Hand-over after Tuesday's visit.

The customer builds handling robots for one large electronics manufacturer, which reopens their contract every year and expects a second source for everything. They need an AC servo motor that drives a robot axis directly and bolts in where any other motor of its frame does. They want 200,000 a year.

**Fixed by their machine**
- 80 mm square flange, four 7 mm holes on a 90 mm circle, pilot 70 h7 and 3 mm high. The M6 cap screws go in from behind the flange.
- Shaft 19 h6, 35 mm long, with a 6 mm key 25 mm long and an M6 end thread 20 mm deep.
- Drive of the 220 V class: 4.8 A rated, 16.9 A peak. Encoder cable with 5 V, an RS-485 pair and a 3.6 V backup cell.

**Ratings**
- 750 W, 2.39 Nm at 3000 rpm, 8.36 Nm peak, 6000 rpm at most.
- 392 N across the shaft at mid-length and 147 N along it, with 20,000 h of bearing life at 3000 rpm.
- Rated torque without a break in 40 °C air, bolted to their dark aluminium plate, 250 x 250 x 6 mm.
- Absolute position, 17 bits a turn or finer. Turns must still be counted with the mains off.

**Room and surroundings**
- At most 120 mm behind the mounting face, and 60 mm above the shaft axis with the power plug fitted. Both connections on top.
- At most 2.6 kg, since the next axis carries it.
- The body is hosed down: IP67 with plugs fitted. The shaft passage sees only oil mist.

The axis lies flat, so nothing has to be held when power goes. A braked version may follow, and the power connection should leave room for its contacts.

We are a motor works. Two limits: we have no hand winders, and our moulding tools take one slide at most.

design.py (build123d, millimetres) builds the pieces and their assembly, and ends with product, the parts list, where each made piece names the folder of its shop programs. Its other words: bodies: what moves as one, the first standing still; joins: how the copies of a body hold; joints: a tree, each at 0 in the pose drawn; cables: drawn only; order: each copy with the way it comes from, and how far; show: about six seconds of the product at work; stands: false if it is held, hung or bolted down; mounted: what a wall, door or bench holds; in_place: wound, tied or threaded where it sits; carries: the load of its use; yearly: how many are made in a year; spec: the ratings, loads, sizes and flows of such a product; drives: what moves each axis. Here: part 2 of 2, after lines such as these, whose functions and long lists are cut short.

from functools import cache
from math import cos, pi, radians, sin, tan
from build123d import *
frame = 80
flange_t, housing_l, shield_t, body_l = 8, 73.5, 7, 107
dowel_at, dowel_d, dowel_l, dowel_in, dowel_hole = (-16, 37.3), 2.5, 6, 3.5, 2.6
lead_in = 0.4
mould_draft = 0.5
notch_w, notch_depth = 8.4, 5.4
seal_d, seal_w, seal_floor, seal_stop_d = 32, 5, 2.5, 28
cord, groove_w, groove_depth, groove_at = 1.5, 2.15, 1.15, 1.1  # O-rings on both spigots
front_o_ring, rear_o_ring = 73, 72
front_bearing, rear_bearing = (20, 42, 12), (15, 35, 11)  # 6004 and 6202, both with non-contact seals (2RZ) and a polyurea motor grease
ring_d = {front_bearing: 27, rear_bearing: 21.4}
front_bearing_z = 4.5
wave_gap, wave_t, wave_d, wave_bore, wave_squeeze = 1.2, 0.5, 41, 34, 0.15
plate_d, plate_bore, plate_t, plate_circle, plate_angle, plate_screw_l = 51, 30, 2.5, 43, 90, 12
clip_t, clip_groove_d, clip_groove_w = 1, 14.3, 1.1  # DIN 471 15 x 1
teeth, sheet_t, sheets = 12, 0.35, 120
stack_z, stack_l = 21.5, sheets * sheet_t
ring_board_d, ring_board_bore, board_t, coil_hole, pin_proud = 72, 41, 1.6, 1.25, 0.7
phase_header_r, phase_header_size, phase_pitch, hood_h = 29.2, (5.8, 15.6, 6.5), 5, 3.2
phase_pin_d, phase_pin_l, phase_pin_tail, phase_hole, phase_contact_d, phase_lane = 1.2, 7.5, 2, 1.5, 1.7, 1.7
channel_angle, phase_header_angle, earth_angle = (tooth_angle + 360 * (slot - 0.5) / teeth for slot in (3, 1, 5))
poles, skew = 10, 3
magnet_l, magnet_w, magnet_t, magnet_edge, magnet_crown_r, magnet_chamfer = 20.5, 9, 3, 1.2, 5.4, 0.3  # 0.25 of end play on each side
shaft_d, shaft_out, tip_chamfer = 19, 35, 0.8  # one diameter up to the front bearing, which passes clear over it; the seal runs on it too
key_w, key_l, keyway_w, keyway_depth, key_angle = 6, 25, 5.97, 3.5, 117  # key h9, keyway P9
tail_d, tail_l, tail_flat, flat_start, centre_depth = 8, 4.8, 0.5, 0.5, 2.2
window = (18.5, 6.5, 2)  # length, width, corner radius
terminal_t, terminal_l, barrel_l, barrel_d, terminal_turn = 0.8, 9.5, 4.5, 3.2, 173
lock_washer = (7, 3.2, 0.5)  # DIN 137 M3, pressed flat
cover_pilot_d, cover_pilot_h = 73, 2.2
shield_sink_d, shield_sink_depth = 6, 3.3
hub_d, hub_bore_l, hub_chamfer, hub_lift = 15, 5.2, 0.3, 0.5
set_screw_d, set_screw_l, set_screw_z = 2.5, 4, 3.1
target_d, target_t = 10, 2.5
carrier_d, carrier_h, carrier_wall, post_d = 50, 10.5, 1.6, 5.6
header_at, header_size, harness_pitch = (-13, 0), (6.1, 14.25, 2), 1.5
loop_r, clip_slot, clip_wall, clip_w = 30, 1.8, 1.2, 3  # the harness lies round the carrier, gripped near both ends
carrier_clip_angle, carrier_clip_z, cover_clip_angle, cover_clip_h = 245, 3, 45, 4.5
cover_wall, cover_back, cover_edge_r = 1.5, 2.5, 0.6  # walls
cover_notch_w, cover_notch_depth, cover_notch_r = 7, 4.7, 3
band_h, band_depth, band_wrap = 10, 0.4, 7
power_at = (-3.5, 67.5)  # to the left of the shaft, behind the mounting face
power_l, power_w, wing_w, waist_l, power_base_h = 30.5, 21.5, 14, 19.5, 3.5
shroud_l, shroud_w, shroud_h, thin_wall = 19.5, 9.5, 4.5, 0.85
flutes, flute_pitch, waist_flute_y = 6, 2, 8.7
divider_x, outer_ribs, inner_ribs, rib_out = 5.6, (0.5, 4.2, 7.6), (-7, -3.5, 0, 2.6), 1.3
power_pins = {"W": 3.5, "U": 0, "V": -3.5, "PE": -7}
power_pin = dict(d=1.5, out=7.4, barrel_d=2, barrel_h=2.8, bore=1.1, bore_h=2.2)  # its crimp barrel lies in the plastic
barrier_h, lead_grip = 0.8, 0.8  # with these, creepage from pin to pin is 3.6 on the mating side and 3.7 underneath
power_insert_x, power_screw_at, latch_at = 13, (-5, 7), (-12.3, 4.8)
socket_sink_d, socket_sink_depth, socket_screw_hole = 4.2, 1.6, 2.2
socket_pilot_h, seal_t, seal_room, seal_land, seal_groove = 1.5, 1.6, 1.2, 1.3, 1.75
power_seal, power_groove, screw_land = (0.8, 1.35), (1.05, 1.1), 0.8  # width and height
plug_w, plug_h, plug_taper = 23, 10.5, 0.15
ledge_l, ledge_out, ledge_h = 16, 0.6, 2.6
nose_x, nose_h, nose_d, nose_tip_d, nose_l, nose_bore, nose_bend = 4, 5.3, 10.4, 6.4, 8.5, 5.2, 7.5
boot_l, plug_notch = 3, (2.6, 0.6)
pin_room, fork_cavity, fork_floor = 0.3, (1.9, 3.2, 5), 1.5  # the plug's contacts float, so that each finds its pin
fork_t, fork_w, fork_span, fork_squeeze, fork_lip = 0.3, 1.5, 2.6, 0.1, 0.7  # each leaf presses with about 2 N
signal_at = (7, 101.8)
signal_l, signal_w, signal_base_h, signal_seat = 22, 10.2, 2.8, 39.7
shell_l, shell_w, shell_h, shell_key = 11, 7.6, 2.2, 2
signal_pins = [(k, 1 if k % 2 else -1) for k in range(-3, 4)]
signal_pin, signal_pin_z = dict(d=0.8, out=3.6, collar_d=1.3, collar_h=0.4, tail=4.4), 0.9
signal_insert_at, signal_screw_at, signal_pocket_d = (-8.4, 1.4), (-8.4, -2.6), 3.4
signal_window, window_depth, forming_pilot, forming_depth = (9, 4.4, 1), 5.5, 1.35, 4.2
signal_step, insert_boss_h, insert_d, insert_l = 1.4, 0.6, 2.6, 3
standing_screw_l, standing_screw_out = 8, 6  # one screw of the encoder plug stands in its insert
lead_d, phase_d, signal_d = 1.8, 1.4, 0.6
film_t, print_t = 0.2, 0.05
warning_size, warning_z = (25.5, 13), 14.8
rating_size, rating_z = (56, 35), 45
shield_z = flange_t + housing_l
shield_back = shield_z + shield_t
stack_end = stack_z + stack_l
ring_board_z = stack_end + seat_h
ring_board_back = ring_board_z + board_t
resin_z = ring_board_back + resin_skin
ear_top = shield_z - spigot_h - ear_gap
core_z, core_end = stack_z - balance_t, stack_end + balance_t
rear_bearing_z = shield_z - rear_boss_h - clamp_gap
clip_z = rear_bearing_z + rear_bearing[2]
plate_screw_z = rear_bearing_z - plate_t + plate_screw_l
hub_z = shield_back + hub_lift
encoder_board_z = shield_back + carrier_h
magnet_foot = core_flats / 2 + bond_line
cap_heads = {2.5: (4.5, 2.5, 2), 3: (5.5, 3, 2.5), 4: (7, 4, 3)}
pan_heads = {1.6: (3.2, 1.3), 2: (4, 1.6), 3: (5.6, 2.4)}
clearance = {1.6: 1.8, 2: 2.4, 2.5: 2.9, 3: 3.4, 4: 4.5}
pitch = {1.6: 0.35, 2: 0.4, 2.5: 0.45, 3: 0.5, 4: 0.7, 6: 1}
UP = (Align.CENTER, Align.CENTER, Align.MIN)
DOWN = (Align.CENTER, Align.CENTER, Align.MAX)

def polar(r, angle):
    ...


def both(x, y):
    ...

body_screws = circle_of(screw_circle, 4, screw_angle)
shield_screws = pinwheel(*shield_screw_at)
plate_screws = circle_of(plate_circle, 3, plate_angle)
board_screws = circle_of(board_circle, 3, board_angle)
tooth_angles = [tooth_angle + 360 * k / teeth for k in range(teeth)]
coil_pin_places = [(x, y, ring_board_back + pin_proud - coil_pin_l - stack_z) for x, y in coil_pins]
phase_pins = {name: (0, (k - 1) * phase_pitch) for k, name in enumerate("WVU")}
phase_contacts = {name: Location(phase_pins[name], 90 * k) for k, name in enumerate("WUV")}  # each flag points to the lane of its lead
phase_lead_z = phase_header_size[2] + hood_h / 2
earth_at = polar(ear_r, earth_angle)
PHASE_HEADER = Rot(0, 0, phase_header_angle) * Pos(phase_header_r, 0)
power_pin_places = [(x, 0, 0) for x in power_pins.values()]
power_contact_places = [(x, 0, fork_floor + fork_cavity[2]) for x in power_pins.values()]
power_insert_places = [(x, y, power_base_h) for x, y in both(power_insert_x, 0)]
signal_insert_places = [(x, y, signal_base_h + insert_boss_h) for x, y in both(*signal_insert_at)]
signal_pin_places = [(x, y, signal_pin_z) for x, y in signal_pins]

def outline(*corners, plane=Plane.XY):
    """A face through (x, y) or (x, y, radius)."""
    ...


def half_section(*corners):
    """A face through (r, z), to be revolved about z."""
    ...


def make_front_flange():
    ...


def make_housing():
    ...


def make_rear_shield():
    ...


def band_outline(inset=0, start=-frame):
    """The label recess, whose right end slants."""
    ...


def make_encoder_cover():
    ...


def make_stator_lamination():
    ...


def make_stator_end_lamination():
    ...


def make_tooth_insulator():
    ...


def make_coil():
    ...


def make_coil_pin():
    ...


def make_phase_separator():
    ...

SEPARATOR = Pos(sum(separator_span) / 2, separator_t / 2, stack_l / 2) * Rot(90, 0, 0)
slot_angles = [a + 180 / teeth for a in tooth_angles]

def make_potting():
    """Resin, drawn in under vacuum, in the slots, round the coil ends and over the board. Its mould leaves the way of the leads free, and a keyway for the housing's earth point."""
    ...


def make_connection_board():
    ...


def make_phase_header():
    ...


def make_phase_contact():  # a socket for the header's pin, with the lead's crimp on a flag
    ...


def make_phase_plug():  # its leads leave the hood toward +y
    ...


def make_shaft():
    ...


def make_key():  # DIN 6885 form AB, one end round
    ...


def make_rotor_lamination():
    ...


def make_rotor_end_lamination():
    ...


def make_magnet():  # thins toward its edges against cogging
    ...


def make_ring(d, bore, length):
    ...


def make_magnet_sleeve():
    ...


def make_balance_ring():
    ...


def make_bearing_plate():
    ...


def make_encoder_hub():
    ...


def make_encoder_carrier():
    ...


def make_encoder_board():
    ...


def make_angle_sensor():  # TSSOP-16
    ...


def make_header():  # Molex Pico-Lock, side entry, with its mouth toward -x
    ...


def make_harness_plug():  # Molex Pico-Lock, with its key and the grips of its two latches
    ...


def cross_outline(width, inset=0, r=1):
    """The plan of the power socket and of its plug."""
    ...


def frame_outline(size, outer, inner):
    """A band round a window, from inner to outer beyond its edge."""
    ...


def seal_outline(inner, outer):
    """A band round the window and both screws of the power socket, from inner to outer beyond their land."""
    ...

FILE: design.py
def make_power_socket():
    draft, top, side = 2 * mould_draft, power_base_h + shroud_h, shroud_w / 2
    pins = sorted(power_pins.values())
    with BuildPart() as socket:
        extrude(cross_outline(power_w), amount=power_base_h, taper=draft)
        with Locations(GridLocations(power_l + 0.4, flute_pitch, 2, flutes).locations + GridLocations(waist_l + 1.2, 2 * waist_flute_y, 2, 2).locations):
            Cone(0.5, 0.6, power_base_h, align=UP, mode=Mode.SUBTRACT)  # grip flutes
        # shroud with a lead-in on its rim, a chamber for the four pins and an empty one for a brake's
        with BuildSketch(Plane.XY.offset(top)):
            RectangleRounded(shroud_l, shroud_w, 0.8)
        extrude(amount=-shroud_h, taper=-draft)
        chamfer(socket.edges().group_by(Axis.Z)[-1], lead_in)
        inside = shroud_l / 2 - thin_wall
        with BuildSketch(Plane.XY.offset(top)):
            for x0, x1 in ((-inside, divider_x - thin_wall / 2), (divider_x + thin_wall / 2, inside)):
                with Locations(((x0 + x1) / 2, 0)):
                    RectangleRounded(x1 - x0, shroud_w - 2 * thin_wall, 0.4)
        extrude(amount=-shroud_h, taper=draft, mode=Mode.SUBTRACT)
        # key ribs: ramps outside, chamfered ones inside
        ramp = [(side - 0.5, power_base_h), (side + rib_out, power_base_h), (side + rib_out / 2, top - 2), (side - 0.5, top - 0.1)]
        key = [(0.5 - side, power_base_h), (thin_wall - side + 0.8, power_base_h), (thin_wall - side + 0.7, top - 1), (0.5 - side, top - 0.1)]
        for places, section in ((outer_ribs, ramp), (inner_ribs, key)):
            for x in places:
                rib = outline((-thin_wall / 2 - 0.05, power_base_h), (thin_wall / 2 + 0.05, power_base_h), (thin_wall / 2 - 0.03, top), (0.03 - thin_wall / 2, top), plane=Plane.XZ)
                add(Pos(x, 0) * (extrude(outline(*section, plane=Plane.YZ), amount=1, both=True, mode=Mode.PRIVATE) & extrude(rib, amount=shroud_w, both=True, mode=Mode.PRIVATE)))
        # barriers between the pins
        with Locations(*[((x0 + x1) / 2, 0, power_base_h) for x0, x1 in zip(pins, pins[1:])]):
            Box(thin_wall, shroud_w - thin_wall, barrier_h, align=UP)
        # pilot for the housing's window, the bar that seals the crimps and grips the leads, and the gasket's groove
        extrude(frame_outline(window, -0.1, -0.1 - thin_wall), amount=socket_pilot_h, dir=(0, 0, -1))
        chamfer(socket.faces().sort_by(Axis.Z)[0].outer_wire().edges(), 0.3)
        with BuildSketch():
            with Locations((sum(pins) / len(pins), 0)):
                Rectangle(pins[-1] - pins[0] + 3, window[1] - thin_wall)
        extrude(amount=-lead_grip)
        extrude(seal_outline(0, power_groove[0]), amount=power_groove[1], dir=(0, 0, 1), mode=Mode.SUBTRACT)
        with Locations(*power_pin_places):
            add([make_power_pin(), crimped_lead()], mode=Mode.SUBTRACT)
        with Locations(*both(power_insert_x, 0)):
            Hole(insert_d / 2)
        with Locations(*[(x, y, power_base_h) for x, y in both(*power_screw_at)]):
            CounterBoreHole(socket_screw_hole / 2, socket_sink_d / 2, socket_sink_depth)
        with Locations(*[(x, y, power_base_h) for x, y in both(*latch_at)]):
            Box(2.4, 1.2, 1.8, align=DOWN, mode=Mode.SUBTRACT)
    return socket.part


def crimped_lead():
    """The room of a lead's end in its pin and in the plastic."""
    with BuildPart() as lead:
        Cylinder(power_pin["bore"] / 2, power_pin["bore_h"], align=UP)
        Cylinder(phase_d / 2, socket_pilot_h + 1, align=DOWN)
    return lead.part


def make_encoder_socket():
    draft, top = 2 * mould_draft, signal_base_h + shell_h
    a, b = shell_l / 2, shell_w / 2
    with BuildPart() as socket:
        with BuildSketch():
            RectangleRounded(signal_l, signal_w, 1)
        extrude(amount=signal_base_h, taper=draft)
        # keyed shell round the seven pins
        extrude(outline((-a, -b, 1), (a, -b, 1), (a, b - shell_key, 1), (a - shell_key, b, 1), (-a, b, 1), plane=Plane.XY.offset(signal_base_h)), amount=shell_h)
        a, b, key = a - thin_wall, b - thin_wall, shell_key - thin_wall / 2
        extrude(outline((-a, -b, 0.4), (a, -b, 0.4), (a, b - key, 0.4), (a - key, b, 0.4), (-a, b, 0.4), plane=Plane.XY.offset(top)), amount=-shell_h - 0.5, mode=Mode.SUBTRACT)
        with Locations(*[(x, y, signal_base_h) for x, y in both(*signal_insert_at)]):
            Cylinder(insert_d / 2 + thin_wall, insert_boss_h, align=UP)
        with Locations(*both(*signal_insert_at)):
            Hole(insert_d / 2)
        # pockets for the two screws, inside the rim
        with Locations(*[(x, y, signal_base_h + insert_boss_h) for x, y in both(*signal_screw_at)]):
            CounterBoreHole(clearance[1.6] / 2, signal_pocket_d / 2, signal_step + insert_boss_h)
        # pilot for the cover's window and the gasket's groove
        with BuildSketch():
            RectangleRounded(signal_window[0] - 0.2, signal_window[1] - 0.2, signal_window[2] - 0.1)
        extrude(amount=-1)
        extrude(frame_outline(signal_window, seal_groove, -0.1), amount=seal_room, dir=(0, 0, 1), mode=Mode.SUBTRACT)
        with Locations(*signal_pin_places):
            add(make_encoder_pin(), mode=Mode.SUBTRACT)
    return socket.part


def socket_gasket(face, width, height):
    with BuildPart() as gasket:
        extrude(face, amount=height, dir=(0, 0, 1))
        fillet(gasket.edges().group_by(Axis.Z)[0] + gasket.edges().group_by(Axis.Z)[-1], 0.45 * width)
    return gasket.part


def make_power_gasket():
    spare = (power_groove[0] - power_seal[0]) / 2
    return socket_gasket(seal_outline(spare, spare + power_seal[0]), *power_seal)


def make_encoder_gasket():
    return socket_gasket(frame_outline(signal_window, seal_land, 0), seal_land, seal_t)


def pin_profile(d, out, collar_d, collar_h, tail):
    """(r, z) of a contact pin that stands on its collar: solder tail below, pointed tip above."""
    r = d / 2
    return [(0, -tail), (0.7 * r, -tail), (r, 0.6 * r - tail), (r, 0), (collar_d / 2, 0), (collar_d / 2, collar_h), (r, collar_h),
            (r, out - r), (0.8 * r, out - 0.4 * r), (0.4 * r, out), (0, out)]


def crimp_pin_profile(d, out, barrel_d, barrel_h, bore, bore_h):
    """(r, z) of a contact pin that stands on the mouth of its crimp barrel."""
    r = d / 2
    return [(0, bore_h), (bore / 2, bore_h), (bore / 2, 0), (barrel_d / 2, 0), (barrel_d / 2, barrel_h - lead_in), (r, barrel_h),
            (r, out - r), (0.8 * r, out - 0.4 * r), (0.4 * r, out), (0, out)]


def contact_pin(profile):
    with BuildPart() as pin:
        revolve(half_section(*profile), Axis.Z)
    return pin.part


def make_power_pin():
    return contact_pin(crimp_pin_profile(**power_pin))


def make_encoder_pin():
    return contact_pin(pin_profile(**signal_pin))


def make_power_plug():
    block_z = barrier_h + 0.2
    with BuildPart() as plug:
        loft([cross_outline(plug_w), Pos(0, 0, plug_h) * cross_outline(plug_w, plug_taper)], ruled=True)
        fillet(plug.edges().group_by(Axis.Z)[-1], 0.5)
        Box(ledge_l, plug_w + 2 * ledge_out, ledge_h, align=UP)
        # cable nose toward the shaft, with the boot at its tip
        face = Plane(origin=(nose_x, plug_w / 2 - 1, nose_h), x_dir=(1, 0, 0), z_dir=(0, 1, 0))
        cone_end, tip = nose_l + 1 - boot_l, nose_l + 1
        nose = half_section((0, 0), (nose_d / 2 - 0.2, 0), (nose_d / 2 - 0.2, 2.5), (nose_d / 2 - 0.5, 2.5), (nose_tip_d / 2 + 0.4, cone_end), (nose_tip_d / 2, cone_end),
                            (nose_tip_d / 2 - 0.2, tip, 0.8), (0, tip))
        with Locations(face):
            add(revolve(nose, Axis.Z, mode=Mode.PRIVATE))
        with Locations(face.offset(-2)):
            Cylinder(nose_bore / 2, 2, align=UP, mode=Mode.SUBTRACT)
        revolve(face * Face(Wire.make_circle(nose_bore / 2)), Axis(face.origin + (nose_bend, 0, 0), (0, 0, -1)), 90, mode=Mode.SUBTRACT)
        # room for the shroud with a lead-in, and the block with the four contacts
        with BuildSketch():
            with Locations((0, rib_out / 2)):
                Rectangle(shroud_l + 0.5, shroud_w + rib_out + 0.5)
        extrude(amount=shroud_h + 0.2, mode=Mode.SUBTRACT)
        chamfer(plug.faces().sort_by(Axis.Z)[0].inner_wires()[0].edges(), lead_in)
        with BuildSketch(Plane.XY.offset(block_z)):
            with Locations((sum(power_pins.values()) / 4, 0)):
                Rectangle(13.2, 5)
            with Locations(*[(x, 0) for x in power_pins.values()]):
                Circle((power_pin["d"] + pin_room) / 2, mode=Mode.SUBTRACT)
        extrude(amount=shroud_h)
        chamfer(plug.edges().filter_by(lambda edge: abs(edge.center().Z - block_z) < 1e-3 and abs(edge.center().Y) < shroud_w / 2), lead_in / 2)
        with Locations(*power_contact_places):
            Box(*fork_cavity, align=DOWN, mode=Mode.SUBTRACT)
        # screw seats, notched to the side
        with Locations(*[(x, y, plug_h) for x, y in both(power_insert_x, 0)]):
            CounterBoreHole(clearance[1.6] / 2, 1.8, pan_heads[1.6][1])
        with Locations(*[(x, y, plug_h) for x, y in both(power_l / 2, 0)]):
            Box(power_l - 2 * power_insert_x, *plug_notch, align=DOWN, mode=Mode.SUBTRACT)
    return plug.part


def make_power_contact():  # a sprung fork, hanging from z = 0, which grips its pin across the row; the lead's crimp is left out
    root, throat, tip = fork_span / 2 - fork_t, power_pin["d"] / 2 - fork_squeeze, lead_in - fork_cavity[2]
    leaf = [(root + fork_t, 0), (throat + fork_t, tip + fork_lip), (root + fork_t, tip), (root, tip), (throat, tip + fork_lip), (root, -fork_t)]
    with BuildPart() as contact:
        extrude(outline(*leaf, *[(-y, z) for y, z in leaf[::-1]], plane=Plane.YZ), amount=fork_w / 2, both=True)
    return contact.part


def label(face, thickness=film_t):
    with BuildPart() as film:
        extrude(face, amount=thickness)
    return film.part


def make_warning_label():  # with the hot-surface sign, ISO 7010 W017: three waves of heat over a surface
    wave = [(0.3 * sin(pi * k / 4), 0.34 * k - 2.6) for k in range(9)]
    with BuildPart() as film:
        with BuildSketch():
            RectangleRounded(*warning_size, 1)
        extrude(amount=film_t)
        with BuildSketch(Plane.XY.offset(film_t)):
            add(outline((-6, -5.2), (6, -5.2), (0, 5.2)))
            add(outline((-4.68, -4.44), (4.68, -4.44), (0, 3.67)), mode=Mode.SUBTRACT)
            for x in (-1.3, 0, 1.3):
                add(outline(*[(x + u - 0.25, v) for u, v in wave], *[(x + u + 0.25, v) for u, v in wave[::-1]]))
            with Locations((0, -3.5)):
                Rectangle(5, 0.6)
        extrude(amount=-print_t, mode=Mode.SUBTRACT)
    return film.part


def make_rating_plate():
    return label(RectangleRounded(*rating_size, 2))


def make_name_strip():
    return label(band_outline(0.3, 1.3 - frame / 2))


# ---------------------------------------------------------------- standard parts


def make_cap_screw(d, length):  # ISO 4762
    head_d, head_h, key = cap_heads[d]
    with BuildPart() as screw:
        revolve(half_section((0, -length), (0.38 * d, -length), (d / 2, 0.12 * d - length), (d / 2, 0), (head_d / 2, 0), (head_d / 2, 0.9 * head_h), (head_d / 2 - 0.1 * head_h, head_h), (0, head_h)), Axis.Z)
        with BuildSketch(Plane.XY.offset(head_h)):
            RegularPolygon(key / 2, 6, major_radius=False)
        extrude(amount=-0.55 * head_h, mode=Mode.SUBTRACT)
    return screw.part


def make_pan_screw(d, length):  # ISO 7045
    head_d, head_h = pan_heads[d]
    with BuildPart() as screw:
        revolve(half_section((0, -length), (0.38 * d, -length), (d / 2, 0.12 * d - length), (d / 2, 0), (head_d / 2, 0), (head_d / 2, head_h, 0.55 * head_h), (0, head_h)), Axis.Z)
        with Locations((0, 0, head_h)):
            for turn in (0, 90):
                Box(0.5 * head_d, 0.12 * head_d, 0.55 * head_h, rotation=(0, 0, turn), align=DOWN, mode=Mode.SUBTRACT)
    return screw.part


def make_set_screw(d=set_screw_d, length=set_screw_l, key=1.3):  # ISO 4026
    with BuildPart() as screw:
        revolve(half_section((0, -length), (0.38 * d, -length), (d / 2, 0.12 * d - length), (d / 2, 0), (0, 0)), Axis.Z)
        with BuildSketch():
            RegularPolygon(key / 2, 6, major_radius=False)
        extrude(amount=-0.4 * length, mode=Mode.SUBTRACT)
    return screw.part


def make_round(d, length, edge=0.2):
    with BuildPart() as pin:
        Cylinder(d / 2, length, align=UP)
        chamfer(pin.edges().filter_by(GeomType.CIRCLE), edge)
    return pin.part


def make_insert():
    with BuildPart() as insert:
        Cylinder(insert_d / 2, insert_l, align=DOWN)
        Hole(1.6 / 2)
    return insert.part


def make_inner_ring(size):
    bore, _, width = size
    with BuildPart() as ring:
        add(make_ring(ring_d[size], bore, width))
        chamfer(ring.edges().filter_by(GeomType.CIRCLE).sort_by(SortBy.RADIUS)[:2], 0.6)
    return ring.part


def make_outer_ring(size):  # with its balls and seals
    _, d, width = size
    inner, lip, c = ring_d[size] / 2 + 0.3, d / 2 - 2.6, 0.5
    with BuildPart() as ring:
        revolve(half_section((inner, 0.3), (lip, 0.3), (lip, 0), (d / 2 - c, 0), (d / 2, c), (d / 2, width - c), (d / 2 - c, width), (lip, width), (lip, width - 0.3), (inner, width - 0.3)), Axis.Z)
    return ring.part


def make_o_ring(bore):
    with BuildPart() as ring:
        Torus((bore + cord) / 2, cord / 2)
    return ring.part


def make_shaft_seal():  # made to order for a 19 shaft, with sealing lip and dust lip; z = 0 is its outer face
    r, lip = seal_d / 2 + 0.1, shaft_d / 2 - 0.1
    with BuildPart() as seal:
        revolve(half_section((r - 0.4, 0), (r, 0.4), (r, seal_w), (14.4, seal_w), (14.4, 1.6), (12, 1.6), (11.8, 4.4), (10.8, 4.4), (lip, 3.6), (10.7, 2.6), (10.7, 1.6),
                             (lip, 0.8), (10.3, -0.4), (11.8, -0.4, 0.4), (12.3, 0.5), (14.2, 0.5), (14.6, 0)), Axis.Z)
    return seal.part


def make_wave_washer(waves=3, steps=36):
    swing = (wave_gap - wave_t) / 2 + wave_squeeze
    rims = [[(*polar(d / 2, 360 * k / steps), (wave_gap - wave_t) / 2 + swing * cos(2 * pi * waves * k / steps)) for k in range(steps)] for d in (wave_d, wave_bore)]
    with BuildPart() as washer:
        add(Solid.extrude(Face.make_surface_from_curves(*[Edge.make_spline([Vector(p) for p in rim], periodic=True) for rim in rims]), (0, 0, wave_t)))
    return washer.part


def make_circlip():  # DIN 471
    with BuildPart() as clip:
        with BuildSketch():
            with Locations((-0.5, 0)):
                Circle(clip_groove_d / 2 + 1.7)
            with Locations((clip_groove_d / 2 + 1.5, 0)):
                RectangleRounded(4, 7.6, 1.2)
            Circle(clip_groove_d / 2, mode=Mode.SUBTRACT)
            with Locations((clip_groove_d / 2, 0)):
                Rectangle(10, 1.2, mode=Mode.SUBTRACT)
            with Locations(*[(clip_groove_d / 2 + 1.7, y) for y in (2.2, -2.2)]):
                Circle(1.7 / 2, mode=Mode.SUBTRACT)
        extrude(amount=clip_t)
    return clip.part


def make_ring_terminal():  # DIN 46234 3-1, barrel toward +y
    with BuildPart() as terminal:
        with BuildSketch():
            Circle(3)
            Rectangle(2.6, 7, align=(Align.CENTER, Align.MIN))
            Circle(1.6, mode=Mode.SUBTRACT)
        extrude(amount=terminal_t)
        with BuildSketch(Plane.XZ.offset(-terminal_l)):
            with Locations((0, barrel_d / 2)):
                Circle(barrel_d / 2)
                Circle(barrel_d / 2 - terminal_t, mode=Mode.SUBTRACT)
        extrude(amount=barrel_l)
    return terminal.part


# ---------------------------------------------------------------- places

MOTOR = Location((0, 0, frame / 2), (90, 0, 0))  # the shaft points to +y
FLIP = Rot(180, 0, 0)
POWER = Pos(power_at[0], -power_at[1], frame)
SIGNAL = Pos(signal_at[0], -signal_at[1], frame / 2 + signal_seat)


def at(z, xy=(0, 0), turn=0):
    return MOTOR * Pos(*xy, z) * Rot(0, 0, turn)


def point(x, y, z):
    """A place given about the shaft, in the product's axes."""
    return [x, -z, y + frame / 2]


def way(x, y, z):
    return [x, -z, y]


if __name__ == "__main__":
    stator_sheet, rotor_sheet, insulator, coil, magnet = make_stator_lamination(), make_rotor_lamination(), make_tooth_insulator(), make_coil(), make_magnet()
    stator_end, rotor_end, coil_pin, separator = make_stator_end_lamination(), make_rotor_end_lamination(), make_coil_pin(), make_phase_separator()
    balance_ring, dowel, insert = make_balance_ring(), make_round(dowel_d, dowel_l), make_insert()
    big_pin, small_pin, phase_pin, phase_contact = make_power_pin(), make_encoder_pin(), make_round(phase_pin_d, phase_pin_l), make_phase_contact()
    flange_screw, shield_screw, cover_screw = make_cap_screw(4, 12), make_cap_screw(3, 10), make_cap_screw(3, 20)
    plate_screw, board_screw, socket_screw = make_cap_screw(3, plate_screw_l), make_cap_screw(2.5, 16), make_pan_screw(2, 4)
    plug_screw, forming_screw, power_contact = make_pan_screw(1.6, 12), make_pan_screw(1.6, 5), make_power_contact()
    rows = [(stack_z, key_angle), (stack_z + stack_l / 2, key_angle + skew)]
    assembly = Compound(children=[
        at(flange_t) * make_housing(),  # Housing-1
        at(0) * make_front_flange(),  # Front flange-1
        at(shield_z) * make_rear_shield(),  # Rear shield-1
        at(shield_back) * make_encoder_cover(),  # Encoder cover-1
        at(shield_back + groove_depth / 2) * make_o_ring(cover_pilot_d),  # Cover O-ring-1
        at(flange_t + groove_at + groove_w / 2) * make_o_ring(front_o_ring),  # Front O-ring-1
        at(shield_z - groove_at - groove_w / 2) * make_o_ring(rear_o_ring),  # Rear O-ring-1
        at(seal_floor - seal_w) * make_shaft_seal(),  # Shaft seal-1
        *[at(z, dowel_at) * dowel for z in (flange_t + dowel_in - dowel_l, shield_z - dowel_in)],  # Dowel
        *[at(notch_depth, p) * FLIP * flange_screw for p in body_screws],  # Flange screw
        *[at(shield_back - shield_sink_depth, p) * shield_screw for p in shield_screws],  # Shield screw
        *[at(body_l - cover_notch_depth, p) * cover_screw for p in body_screws],  # Cover screw
        *[at(stack_z + k * sheet_t, turn=a) * stator_sheet for a in tooth_angles for k in range(sheets - 1)],  # Stator lamination
        *[at(stack_end - sheet_t, turn=a) * stator_end for a in tooth_angles],  # Stator end lamination
        *[at(stack_z, turn=a) * insulator for a in tooth_angles],  # Tooth insulator
        *[at(stack_z, turn=a) * Pos(p) * coil_pin for a in tooth_angles for p in coil_pin_places],  # Coil pin
        *[at(stack_z, turn=a) * coil for a in tooth_angles],  # Coil
        *[at(stack_z, turn=a) * SEPARATOR * separator for a in slot_angles],  # Phase separator
        at(ring_board_z) * make_connection_board(),  # Connection board-1
        at(ring_board_back) * PHASE_HEADER * make_phase_header(),  # Phase header-1
        *[at(ring_board_back - phase_pin_tail) * PHASE_HEADER * Pos(p) * phase_pin for p in phase_pins.values()],  # Phase pin
        at(ring_board_back) * PHASE_HEADER * make_phase_plug(),  # Phase plug-1
        *[at(ring_board_back) * PHASE_HEADER * place * phase_contact for place in phase_contacts.values()],  # Phase contact
        at(stack_z) * make_potting(),  # Potting-1
        at(0, turn=key_angle) * make_shaft(),  # Shaft-1
        at(-shaft_out, polar(shaft_d / 2 - keyway_depth, key_angle), key_angle) * make_key(),  # Key-1
        *[at(z + k * sheet_t, turn=a) * rotor_sheet for z, a in rows for k in range(sheets // 2 - 1)],  # Rotor lamination
        *[at(z + stack_l / 2 - sheet_t, turn=a) * rotor_end for z, a in rows],  # Rotor end lamination
        *[at(z + stack_l / 4, turn=a + 360 * k / poles) * Pos(magnet_foot, 0) * magnet for z, a in rows for k in range(poles)],  # Magnet
        *[at(z) * balance_ring for z in (core_z, stack_end)],  # Balance ring
        at(core_z) * make_magnet_sleeve(),  # Magnet sleeve-1
        at(front_bearing_z) * make_inner_ring(front_bearing),  # Front bearing inner ring-1
        at(front_bearing_z) * make_outer_ring(front_bearing),  # Front bearing outer ring-1
        at(front_bearing_z - wave_gap) * make_wave_washer(),  # Wave washer-1
        at(rear_bearing_z) * make_inner_ring(rear_bearing),  # Rear bearing inner ring-1
        at(rear_bearing_z) * make_outer_ring(rear_bearing),  # Rear bearing outer ring-1
        at(rear_bearing_z - plate_t) * make_bearing_plate(),  # Bearing plate-1
        *[at(plate_screw_z, p) * plate_screw for p in plate_screws],  # Plate screw
        at(clip_z) * make_circlip(),  # Circlip-1
        at(ear_top, earth_at, earth_angle + terminal_turn) * make_ring_terminal(),  # Earth terminal-1
        at(ear_top + terminal_t, earth_at) * make_ring(*lock_washer),  # Earth washer-1
        at(ear_top + terminal_t + lock_washer[2], earth_at) * make_pan_screw(3, 5),  # Earth screw-1
        at(hub_z, turn=key_angle) * make_encoder_hub(),  # Encoder hub-1
        at(hub_z + set_screw_z, turn=key_angle) * Pos(tail_d / 2 - tail_flat + set_screw_l, 0) * Rot(0, 90, 0) * make_set_screw(),  # Set screw-1
        at(hub_z + hub_bore_l) * make_round(target_d, target_t),  # Encoder magnet-1
        at(shield_back) * make_encoder_carrier(),  # Encoder carrier-1
        at(encoder_board_z) * make_encoder_board(),  # Encoder board-1
        at(encoder_board_z) * make_angle_sensor(),  # Angle sensor-1
        at(encoder_board_z + board_t, header_at) * make_header(),  # Harness header-1
        at(encoder_board_z + board_t, header_at) * make_harness_plug(),  # Harness plug-1
        *[at(encoder_board_z + board_t, p) * board_screw for p in board_screws],  # Board screw
        POWER * make_power_socket(),  # Power socket-1
        POWER * Pos(0, 0, (power_groove[1] - power_seal[1]) / 2) * make_power_gasket(),  # Power gasket-1
        *[POWER * Pos(p) * big_pin for p in power_pin_places],  # Power pin
        *[POWER * Pos(x, y, power_base_h - socket_sink_depth) * socket_screw for x, y in both(*power_screw_at)],  # Socket screw
        *[POWER * Pos(p) * insert for p in power_insert_places],  # Insert
        POWER * Pos(0, 0, power_base_h) * make_power_plug(),  # Power plug-1
        *[POWER * Pos(0, 0, power_base_h) * Pos(p) * power_contact for p in power_contact_places],  # Power contact
        *[POWER * Pos(x, y, power_base_h + plug_h - pan_heads[1.6][1]) * plug_screw for x, y in both(power_insert_x, 0)],  # Plug screw
        SIGNAL * make_encoder_socket(),  # Encoder socket-1
        SIGNAL * Pos(0, 0, (seal_room - seal_t) / 2) * make_encoder_gasket(),  # Encoder gasket-1
        *[SIGNAL * Pos(p) * small_pin for p in signal_pin_places],  # Encoder pin
        *[SIGNAL * Pos(x, y, signal_base_h - signal_step) * forming_screw for x, y in both(*signal_screw_at)],  # Forming screw
        *[SIGNAL * Pos(p) * insert for p in signal_insert_places],  # Insert
        SIGNAL * Pos(signal_insert_places[0]) * Pos(0, 0, standing_screw_out) * make_pan_screw(1.6, standing_screw_l),  # Encoder plug screw-1
        Pos(0, -warning_z, frame) * make_warning_label(),  # Warning label-1
        Plane((-frame / 2, -rating_z, frame / 2), (0, 1, 0), (-1, 0, 0)).location * make_rating_plate(),  # Rating plate-1
        at(body_l - band_depth) * make_name_strip(),  # Name strip-1
    ])


# ---------------------------------------------------------------- leads

lead_spread, lead_lay = 1.35, 46  # radius and length of the twist
lead_r, channel_fan = 34.2, 3.3  # where the inner leads lie in their channel, and the angle from one to the next
lead_way = [(20, -47.5, 86.5), (29, -46.5, 83), (36, -47.5, 78), (41.5, -49.5, 71.5), (47, -55, 61), (52, -61.5, 53), (57, -68.5, 46), (65, -78, 38), (69, -83, 34)]
colours = {"U": "white plastic", "W": "red plastic", "PE": "#8fb51e plastic", "V": "black plastic"}  # earth is striped green and yellow


def cable(d, finish, *stations):
    return {"d": d, "finish": finish, "through": [["frame", list(place), list(direction)] for place, direction in stations]}


def supply_leads():
    """Four twisted leads, from the plug's nose round to the right and on toward the drive."""
    mouth = (POWER * Pos(nose_x, plug_w / 2 - 1, power_base_h + nose_h)).position
    spine = Edge.make_spline([mouth + (nose_bend, nose_bend, 0), *map(Vector, lead_way)], [Vector(1, 0, 0), Vector(lead_way[-1]) - lead_way[-2]])
    steps = round(8 * spine.length / lead_lay)
    for k, colour in enumerate(colours.values()):
        def strand(t):
            side = (spine % t).cross(Vector(0, 0, 1)).normalized()
            across, up = polar(lead_spread, 90 - 90 * k + 360 * t * spine.length / lead_lay)
            return spine @ t + side * across + side.cross(spine % t) * up
        across, up = polar(lead_spread, 90 - 90 * k)
        stations = [(mouth + (across, y, up), (0, 1, 0)) for y in (-2, 0)]
        for t in (i / steps for i in range(steps + 1)):
            stations.append((strand(t), (strand(min(t + 0.001, 1)) - strand(max(t - 0.001, 0))).normalized() if t else (1, 0, 0)))
        yield cable(lead_d, colour, *stations)


def round_the_shaft(r, angle, z, inward=0, clockwise=0, back=0):
    """A station at a radius and an angle, with its direction."""
    (x, y), (u, v) = polar(1, angle), polar(1, angle - 90)
    return (r * x, r * y, z), (clockwise * u - inward * x, clockwise * v - inward * y, back)


def inner_leads():
    """From the crimps of the power pins along the channel in the potting; three go on to the phase plug, the fourth to the earth terminal."""
    hood_z = ring_board_back + phase_lead_z
    for k, (name, offset) in enumerate(power_pins.items()):
        x, angle, lane = power_at[0] + offset, channel_angle + channel_fan * (k - 1.5), phase_lane * (1 - k)
        stations = [((x, frame / 2 + z, power_at[1]), (0, -1, 0)) for z in (1, -lead_grip)]
        if name == "PE":
            barrel = Pos(*earth_at, ear_top + barrel_d / 2) * Rot(0, 0, earth_angle + terminal_turn)
            heading = tuple((barrel * Pos(0, -1)).position - barrel.position)
            stations += [round_the_shaft(lead_r, angle, resin_z, inward=0.15, clockwise=0.1, back=1), round_the_shaft(31.5, angle + 9, 78.5, inward=0.4, clockwise=-1, back=0.5),
                         *[(tuple((barrel * Pos(0, y)).position), heading) for y in (terminal_l, terminal_l - 3)]]
        else:
            heading, crimp = (*polar(1, phase_header_angle - 90), 0), (phase_contacts[name] * Pos(phase_lane, 0)).position
            stations += [round_the_shaft(lead_r, angle, resin_z, inward=0.2, clockwise=0.1 * (k - 1), back=1), round_the_shaft(phase_header_r + lane + 1, angle - 10, 78.5 + k / 2, inward=0.5, clockwise=1, back=0.5),
                         round_the_shaft(phase_header_r + lane + 0.5, phase_header_angle + 32, hood_z + 0.5, clockwise=1),
                         *[((*tuple((PHASE_HEADER * Pos(lane, y)).position)[:2], hood_z), heading) for y in (phase_header_size[1] / 2, crimp.Y)]]
        yield cable(phase_d, colours[name], *[(point(*p), way(*d)) for p, d in stations])


def encoder_harness():
    """Seven wires from the tails of the encoder pins, through the cover's clip, round the carrier and through its clip to the latched plug on the board.
    About 85 of them lie free between the clips, so that the cover stands beside the motor while the plug is pushed in."""
    tail_y, plug_z = signal_seat + signal_pin_z - signal_pin["tail"], encoder_board_z + board_t + header_size[2] / 2
    plug_x, cover_z, carrier_z = header_at[0] - header_size[0] / 2 - 1.2, body_l - cover_back - cover_clip_h / 2, shield_back + carrier_h - 3.5
    for k, ((x, y), colour) in enumerate(zip(signal_pins, ("red", "orange", "blue", "purple", "brown", "black", "grey"))):
        out, back = signal_d * (0.5 - k % 2), signal_d * (k - 3) / 2 * 1.2
        loop = [(loop_r, cover_clip_angle, cover_z), (loop_r + 1, 0, cover_z - 2), (loop_r + 2, -40, carrier_z), (loop_r, -80, carrier_z),
                (carrier_d / 2 + clip_slot / 2 - 0.1, carrier_clip_angle - 360, carrier_z), (loop_r, -135, carrier_z + 2)]
        stations = [((signal_at[0] + x, tail_y, signal_at[1] - y), (0, -1, 0)), *[round_the_shaft(r + out, angle, z + back, clockwise=1) for r, angle, z in loop],
                    round_the_shaft(loop_r - 2 - k / 4, 185 + 3 * k, plug_z, inward=1, clockwise=1),
                    *[((plug_x - run, header_at[1] + (3 - k) * harness_pitch, plug_z), (1, 0, 0)) for run in (3, 0)]]
        yield cable(signal_d, f"{colour} plastic", *[(point(*p), way(*d)) for p, d in stations])


# ---------------------------------------------------------------- product


def copies(name, last, first=1):
    return [f"{name}-{k}" for k in range(first, last + 1)]


def made(folder, material, finish):
    return {"folder": folder, "material": material, "finish": finish}


def bought(name, material, finish, grams, **more):
    return {"bought": name, "material": material, "finish": finish, "grams": grams, **more}


def screw(name, finish="blackened steel"):
    return {"bought": name, "finish": finish}


def put(names, direction=None, travel=None):
    step = {"put": [names] if isinstance(names, str) else names}
    return {**step, "from": list(direction), "travel": travel} if direction else step


FRONT, REAR, TOP = (0, 1, 0), (0, -1, 0), (0, 0, 1)
tooth_sheets = [[*copies("Stator lamination", (sheets - 1) * (k + 1), (sheets - 1) * k + 1), f"Stator end lamination-{k + 1}"] for k in range(teeth)]
core_stacks = [[*copies("Rotor lamination", (sheets // 2 - 1) * (k + 1), (sheets // 2 - 1) * k + 1), f"Rotor end lamination-{k + 1}"] for k in (0, 1)]
core_sheets = [*core_stacks[0], *core_stacks[1]]
magnet_angles = [key_angle + row * skew + 360 * k / poles for row in (0, 1) for k in range(poles)]
power_metal, signal_metal = [*copies("Power pin", 4), *copies("Insert", 2)], [*copies("Encoder pin", 7), *copies("Insert", 4, 3)]
locked_screws = [("Flange screw", 4, "Housing-1"), ("Shield screw", 4, "Housing-1"), ("Socket screw", 2, "Housing-1"), ("Cover screw", 4, "Rear shield-1"),
                 ("Board screw", 3, "Rear shield-1"), ("Plate screw", 3, "Bearing plate-1"), ("Set screw", 1, "Encoder hub-1")]

board_header, board_plug = (f"keyed wire-to-board {kind}, 3 poles, 5 mm pitch, 300 V 10 A, 20 A for 5 s, 150 C" for kind in ("header", "crimp plug with friction latch"))
supply_plug = "right-angle servo power plug, 4 poles, 250 V 10 A, 20 A for 5 s, IP67, with its seal and leads"
key_way = way(*polar(1, key_angle), 0)


def die_stack(name, stack):
    """A stack as it leaves the stamping die, which presses each sheet onto the one before."""
    return {"group": name, "steps": [put(stack[0]), *[put(sheet, REAR, 2) for sheet in stack[1:]]]}


def tooth_group(k):
    # the insulator is moulded round the stack and its two pins, not pushed over them
    return {"group": f"tooth {k + 1}", "steps": [
        put(f"@tooth stack {k + 1}"), put(f"Tooth insulator-{k + 1}", REAR, 55), put(copies("Coil pin", 2 * k + 2, 2 * k + 1), REAR, 10), {"put": [f"Coil-{k + 1}"], "in_place": "wound"}]}


product = {
    "name": "AC servo motor, 750 W, 80 mm flange",
    "yearly": 200000,
    "pieces": {
        "Housing": made("housing", "aluminium 6063-T6", "#23262c paint"),
        "Front flange": made("front_flange", "aluminium A380", "#23262c paint"),  # its machined faces stay bright
        "Rear shield": made("rear_shield", "aluminium A380", "#23262c paint"),
        "Encoder cover": made("encoder_cover", "PBT-GF30 V0", "#2c2e33 plastic"),
        "Stator lamination": made("stator_lamination", "electrical steel M270-35A", "steel"),
        "Stator end lamination": made("stator_end_lamination", "electrical steel M270-35A", "steel"),
        "Tooth insulator": made("tooth_insulator", "PBT-GF30 V0", "#e6e0cc plastic"),
        "Phase separator": made("phase_separator", "PET", "white plastic"),  # class F polyester laminate
        "Connection board": made("connection_board", "FR4", "green plastic"),
        "Shaft": made("shaft", "alloy steel 42CrMo4", "steel"),
        "Rotor lamination": made("rotor_lamination", "electrical steel M270-35A", "steel"),
        "Rotor end lamination": made("rotor_end_lamination", "electrical steel M270-35A", "steel"),
        "Balance ring": made("balance_ring", "brass C260", "brass"),
        "Magnet sleeve": made("magnet_sleeve", "stainless steel 304", "stainless steel"),
        "Bearing plate": made("bearing_plate", "mild steel S235", "zinc steel"),
        "Encoder hub": made("encoder_hub", "brass C360", "brass"),
        "Encoder carrier": made("encoder_carrier", "PBT-GF30 V0", "black plastic"),
        "Encoder board": made("encoder_board", "FR4", "green plastic"),
        "Power socket": made("power_socket", "PBT-GF30 V0", "#26272a plastic"),
        "Power gasket": made("power_gasket", "rubber NBR", "black rubber"),
        "Power pin": made("power_pin", "brass C260", "gold"),
        "Encoder socket": made("encoder_socket", "PBT-GF30 V0", "#26272a plastic"),
        "Encoder gasket": made("encoder_gasket", "rubber NBR", "black rubber"),
        "Encoder pin": made("encoder_pin", "brass C260", "gold"),
        "Warning label": made("warning_label", "PET", "#f4c20d plastic"),  # printed in black
        "Rating plate": made("rating_plate", "PET", "#d5d7da plastic"),
        "Name strip": made("name_strip", "PET", "#2a8cb4 plastic"),
        "Coil": bought("enamelled copper wire 0.71 mm grade 2 class F, 5.6 m, wound to a stator coil of 50 turns, 0.24 ohm, 4.8 A", "copper", "copper", 20),
        "Potting": bought("heat-conducting epoxy potting resin, class F", "epoxy resin", "#3a3f46 plastic", 75),
        "Coil pin": bought("solder terminal pin 1 x 7.5, tinned copper alloy, 10 A", "brass C260", "tin", 0.05),
        "Phase header": bought(board_header, "PPS-GF40", "#ece6d4 plastic", 0.5),
        "Phase pin": bought(board_header, "brass C260", "tin", 0.07),
        "Phase plug": bought(board_plug, "PPS-GF40", "white plastic", 0.8),
        "Phase contact": bought(board_plug, "phosphor bronze", "tin", 0.12),
        "Magnet": bought(f"NdFeB N48SH rotor magnet {magnet_l} x {magnet_w} x {magnet_t}, nickel plated", "neodymium", "nickel", 3.6),
        "Key": bought("parallel key DIN 6885 AB 6 x 6 x 25", "steel C45", "steel", 7),
        "Front bearing inner ring": {"bought": "BEARING 6004"},
        "Front bearing outer ring": {"bought": "BEARING 6004"},  # slides in the flange; its balls pass the wave washer's push to the shaft
        "Rear bearing inner ring": {"bought": "BEARING 6202"},
        "Rear bearing outer ring": {"bought": "BEARING 6202"},
        "Wave washer": bought("wave washer 34 x 41 x 0.5, three waves, free height 2.4, 83 N at 1.2", "spring steel", "blackened steel", 1.6, flexible=True),
        "Circlip": bought("circlip DIN 471 15 x 1", "spring steel", "blackened steel", 0.7, flexible=True),
        "Shaft seal": bought("radial shaft seal 19 x 32 x 5 FKM, with dust lip, made to order", "rubber FKM", "#5a4038 rubber", 4),
        # O-rings and gaskets are a peroxide-cured nitrile, good for 120 C
        "Front O-ring": {"bought": f"ORING {front_o_ring}x{cord}", "material": "rubber NBR"},
        "Rear O-ring": {"bought": f"ORING {rear_o_ring}x{cord}", "material": "rubber NBR"},
        "Cover O-ring": {"bought": f"ORING {cover_pilot_d}x{cord}", "material": "rubber NBR"},
        "Dowel": {"bought": "ISO2338 2.5x6"},
        "Flange screw": screw("ISO4762 M4x12"),
        "Shield screw": screw("ISO4762 M3x10"),
        "Cover screw": screw("ISO4762 M3x20"),
        "Plate screw": screw("ISO4762 M3x12"),
        "Board screw": screw("ISO4762 M2.5x16", "stainless steel"),
        "Set screw": screw("ISO4026 M2.5x4", "stainless steel"),
        "Earth screw": screw("ISO7045 M3x5", "zinc steel"),
        "Earth washer": screw("DIN137 M3", "zinc steel"),
        "Socket screw": bought("pan head sealing screw M2 x 4, with an O-ring captive under its head, IP68", "stainless steel 304", "stainless steel", 0.2,
                               threads=[{"male": True, "d": 2, "pitch": pitch[2], "from": [0, 0, 0], "to": [0, 0, -4]}]),
        "Plug screw": screw("ISO7045 M1.6x12", "steel"),
        "Encoder plug screw": screw("ISO7045 M1.6x8", "stainless steel"),
        "Forming screw": bought("thread-forming pan head screw for plastics 1.6 x 5", "steel", "blackened steel", 0.1,
                                threads=[{"male": True, "d": 1.6, "pitch": -0.67, "from": [0, 0, 0], "to": [0, 0, -5]}]),
        "Insert": {"bought": "INSERT M1.6x3"},
        "Earth terminal": bought("ring terminal DIN 46234 3-1", "copper", "tin", 0.5),
        "Encoder magnet": bought("NdFeB N35SH disc magnet 10 x 2.5, magnetised across its diameter, 150 C", "neodymium", "nickel", 1.5),
        "Angle sensor": bought("magnetic angle sensor chip MT6835, 21 bit, TSSOP-16", "epoxy resin", "black plastic", 0.06),
        "Harness header": bought("Molex Pico-Lock header 504050-0791, 7 poles, 2 A, 105 C", "PA6-GF30", "black plastic", 0.3),
        "Harness plug": bought("Molex Pico-Lock latching plug 504051-0701, 7 poles, 2 A, 105 C", "PA6-GF30", "black plastic", 0.2),
        "Power plug": bought(supply_plug, "PA6-GF30", "#3c3f44 plastic", 9),
        "Power contact": bought(supply_plug, "phosphor bronze", "gold", 0.05, flexible=True),
    },
    "bodies": {
        "frame": ["Housing-1"],
        "rotor": ["Shaft-1", "Key-1", *core_sheets, *copies("Magnet", 2 * poles), *copies("Balance ring", 2), "Magnet sleeve-1", "Front bearing inner ring-1",
                  "Rear bearing inner ring-1", "Circlip-1", "Encoder hub-1", "Set screw-1", "Encoder magnet-1"],
    },
    "joins": [
        *[[a, b, "press"] for stack in (*tooth_sheets, *core_stacks) for a, b in zip(stack, stack[1:])],  # interlocked in the die, peg in pit
        *[[f"Tooth insulator-{k + 1}", name, "overmould"] for k, stack in enumerate(tooth_sheets) for name in stack],
        ["Potting-1", "Housing-1", "press"],
        ["Potting-1", "Housing-1", "glue"],
        *[[stack[0], "Potting-1", "glue"] for stack in tooth_sheets],  # the resin wets every sheet
        *[[name, "Potting-1", "glue"] for name in (*copies("Tooth insulator", teeth), *copies("Coil", teeth), *copies("Phase separator", teeth), "Connection board-1")],
        *[[name, f"Tooth insulator-{k // 2 + 1}", "overmould"] for k, name in enumerate(copies("Coil pin", 2 * teeth))],
        *[[name, other, "solder"] for k, name in enumerate(copies("Coil pin", 2 * teeth)) for other in (f"Coil-{k // 2 + 1}", "Connection board-1")],
        *[[other, name, how] for name in copies("Phase pin", 3) for other, how in (("Phase header-1", "press"), ("Connection board-1", "solder"))],
        ["Phase plug-1", "Phase header-1", "press"],
        *[[name, "Shaft-1", "press"] for name in (*core_sheets, *copies("Balance ring", 2), "Key-1", "Front bearing inner ring-1", "Rear bearing inner ring-1")],
        *[[name, "Magnet sleeve-1", "glue"] for name in copies("Magnet", 2 * poles)],  # also bonded to all sheets of their stack, whose nibs take the torque
        ["Shaft seal-1", "Front flange-1", "press"],
        *[[name, "Housing-1", "press"] for name in copies("Dowel", 2)],
        ["Encoder magnet-1", "Encoder hub-1", "glue"],
        # medium thread locker, which a key undoes
        *[[name, tapped, "glue"] for kind, count, tapped in locked_screws for name in copies(kind, count)],
        ["Angle sensor-1", "Encoder board-1", "solder"],
        ["Harness header-1", "Encoder board-1", "solder"],
        ["Harness plug-1", "Harness header-1", "press"],
        *[["Power socket-1", name, "overmould"] for name in power_metal],
        *[["Encoder socket-1", name, "overmould"] for name in signal_metal],
        ["Warning label-1", "Housing-1", "glue"],
        ["Rating plate-1", "Housing-1", "glue"],
        ["Name strip-1", "Encoder cover-1", "glue"],
    ],
    "joints": [{"name": "shaft", "type": "hinge", "on": "frame", "moves": "rotor", "at": point(0, 0, 0), "axis": [0, 1, 0]}],
    # With warm magnets 0.58 Nm/A: 2.8 Nm at the rated 4.8 A, 8.4 Nm at the peak 16.9 A as the iron saturates, and 210 V between lines at 6000 rpm.
    # A phase has 0.97 ohm. At 2.39 Nm it takes 4.3 A and loses about 105 W in all; on its mounting plate at 40 C the frame then reaches about 105 C and the encoder 90 C.
    "drives": [{"joint": "shaft", "by": ["Coil-1", "Magnet-1"], "rated": 2.39, "peak": 8.36, "speed": 36000, "brake": False}],
    "carries": [{"on": ["Shaft-1"], "newtons": 392}],
    # Power: three phases of the 220 V class from the drive, 4.8 A rated and 16.9 A peak, by the four twisted leads (0.75 mm2) and the plug to the power pins;
    #   the socket is moulded round their four crimped leads (0.6 mm2, ETFE). Three end in the keyed phase plug, on the connection board, which joins four coils
    #   a phase in a star. The fourth ends in the earth terminal, under a screw of its own on the housing's bare ear. No lead is fast to the rear shield.
    # Encoder: 5 V, 0.06 A from the drive, and 3.6 V, 30 uA from the backup cell on its cable, at the encoder socket; the harness takes both, the RS-485 pair and the
    #   shield to the encoder board, whose regulator feeds sensor, controller and 12 Mbit/s line driver with 3.3 V. The controller watches both supplies.
    # There is no brake, fan or stop button: the drive holds the fuses and the overload cut-out, and cuts the power.
    "cables": [*supply_leads(), *inner_leads(), *encoder_harness()],
    "order": [
        *[die_stack(f"tooth stack {k + 1}", stack) for k, stack in enumerate(tooth_sheets)],
        *[die_stack(f"core stack {k + 1}", stack) for k, stack in enumerate(core_stacks)],
        *map(tooth_group, range(teeth)),
        {"group": "connection board", "steps": [put("Connection board-1"), put(["Phase header-1", *copies("Phase pin", 3)], REAR, 8)]},
        # the wound teeth close on a mandrel, which holds the ring until the resin has set
        {"group": "stator", "steps": [
            put("@tooth 1"), *[put(f"@tooth {k + 1}", way(*polar(1, a), 0), 25) for k, a in enumerate(tooth_angles) if k],
            put(copies("Phase separator", teeth), REAR, 55), put("@connection board", REAR, 10), {"put": ["Potting-1"], "in_place": "poured"}]},
        {"group": "rear end", "steps": [
            put("Rear shield-1"), put(["Rear bearing inner ring-1", "Rear bearing outer ring-1"], FRONT, 15), put("Bearing plate-1", FRONT, 10),
            put(copies("Plate screw", 3), REAR, 20), put("Rear O-ring-1", FRONT, 10)]},
        {"group": "rotor", "steps": [
            put("Shaft-1"), *[put(name, REAR, 78) for name in ("Balance ring-1", "@core stack 1", "@core stack 2")],
            *[put(f"Magnet-{k + 1}", way(*polar(1, a), 0), 10) for k, a in enumerate(magnet_angles)],
            put("Balance ring-2", REAR, 35), put("Magnet sleeve-1", REAR, 78), put("@rear end", REAR, 25), put("Circlip-1", REAR, 10)]},
        {"group": "front end", "steps": [put("Front flange-1"), put("Front O-ring-1", REAR, 12), put("Wave washer-1", REAR, 18)]},
        # each socket is moulded round its pins and inserts, not pushed over them
        {"group": "power socket", "steps": [put(power_metal), put("Power socket-1", TOP, 10), put("Power gasket-1", (0, 0, -1), 5)]},
        {"group": "encoder socket", "steps": [put(signal_metal), put("Encoder socket-1", TOP, 10), put("Encoder gasket-1", (0, 0, -1), 5)]},
        {"group": "cover", "steps": [put("Encoder cover-1"), put("@encoder socket", TOP, 10), put(copies("Forming screw", 2), TOP, 12), put("Name strip-1", REAR, 5)]},
        {"group": "encoder board", "steps": [put("Encoder board-1"), put("Angle sensor-1", FRONT, 5), put("Harness header-1", REAR, 5)]},
        {"group": "encoder hub", "steps": [put("Encoder hub-1"), put("Encoder magnet-1", REAR, 6)]},
        {"group": "wound housing", "steps": [
            # The socket's leads, with their plug and terminal, drop through the window of the empty housing and are held out at its rear.
            put("Housing-1"), put("Dowel-1", FRONT, 10), put("Dowel-2", REAR, 10), put("@power socket", TOP, 10), put(copies("Socket screw", 2), TOP, 15),
            # The stator slides in under them, with the housing at 110 C; plug and terminal are fitted through the open rear.
            put("@stator", FRONT, 80), put(["Phase plug-1", *copies("Phase contact", 3)], REAR, 15), put("Earth terminal-1", REAR, 12), put("Earth washer-1", REAR, 14), put("Earth screw-1", REAR, 16)]},
        # The shaft stands with the shoulder of its tail on the anvil. The housing is lowered over it on a guide, and the front bearing, which is too large
        # to pass the stator, is pressed on by its inner ring: the force runs down the shaft, past the rear bearing.
        {"group": "rotor in its housing", "steps": [
            put("@rotor"), put("@wound housing", FRONT, 125), put(["Front bearing inner ring-1", "Front bearing outer ring-1"], FRONT, 55), put(copies("Shield screw", 4), REAR, 20)]},
        put("@rotor in its housing"), put("@front end", FRONT, 55), put(copies("Flange screw", 4), FRONT, 25),
        put("Shaft seal-1", FRONT, 42),  # over a fitting sleeve, which covers the keyway
        put("@encoder hub", REAR, 10), put("Set screw-1", key_way, 6), put("Encoder carrier-1", REAR, 15), put("@encoder board", REAR, 10),
        put(copies("Board screw", 3), REAR, 20), put("Cover O-ring-1", REAR, 20), put("Harness plug-1", (-1, 0, 0), 8), put("@cover", REAR, 25),
        put(copies("Cover screw", 4), REAR, 28), put("Key-1", key_way, 10), put(["Power plug-1", *copies("Power contact", 4)], TOP, 12), put(copies("Plug screw", 2), TOP, 16),
        put("Encoder plug screw-1", TOP, 8), put("Warning label-1", TOP, 5), put("Rating plate-1", (-1, 0, 0), 5),
    ],
    "show": [
        {"move": {"shaft": 90}, "seconds": 0.7}, {"move": {"shaft": 180}, "seconds": 0.7}, {"move": {"shaft": 90}, "seconds": 0.7},
        {"move": {"shaft": 1080}, "seconds": 2.2, "steady": True}, {"move": {"shaft": 0}, "seconds": 2},
    ],
    "stands": False,
    "mounted": ["Front flange-1"],
    "spec": {
        "size": [None, body_l + shaft_out, frame + power_base_h + plug_h], "grams": 2200, "volts": 220, "watts": 750,
        "ip": 67,  # only with both plugs fitted, and apart from the shaft passage
        "mates": [["Front flange-1", "PCD 90"], ["Shaft-1", "M6"]],
        "loads": [{"on": "Shaft-1", "newtons": 392, "way": [0, 0, -1], "at": point(0, 0, -shaft_out / 2)},
                  {"on": "Shaft-1", "newtons": 147, "way": [0, -1, 0], "at": point(0, 0, -shaft_out)}, {"joint": "shaft", "newton_metres": 8.36}],
    },
}
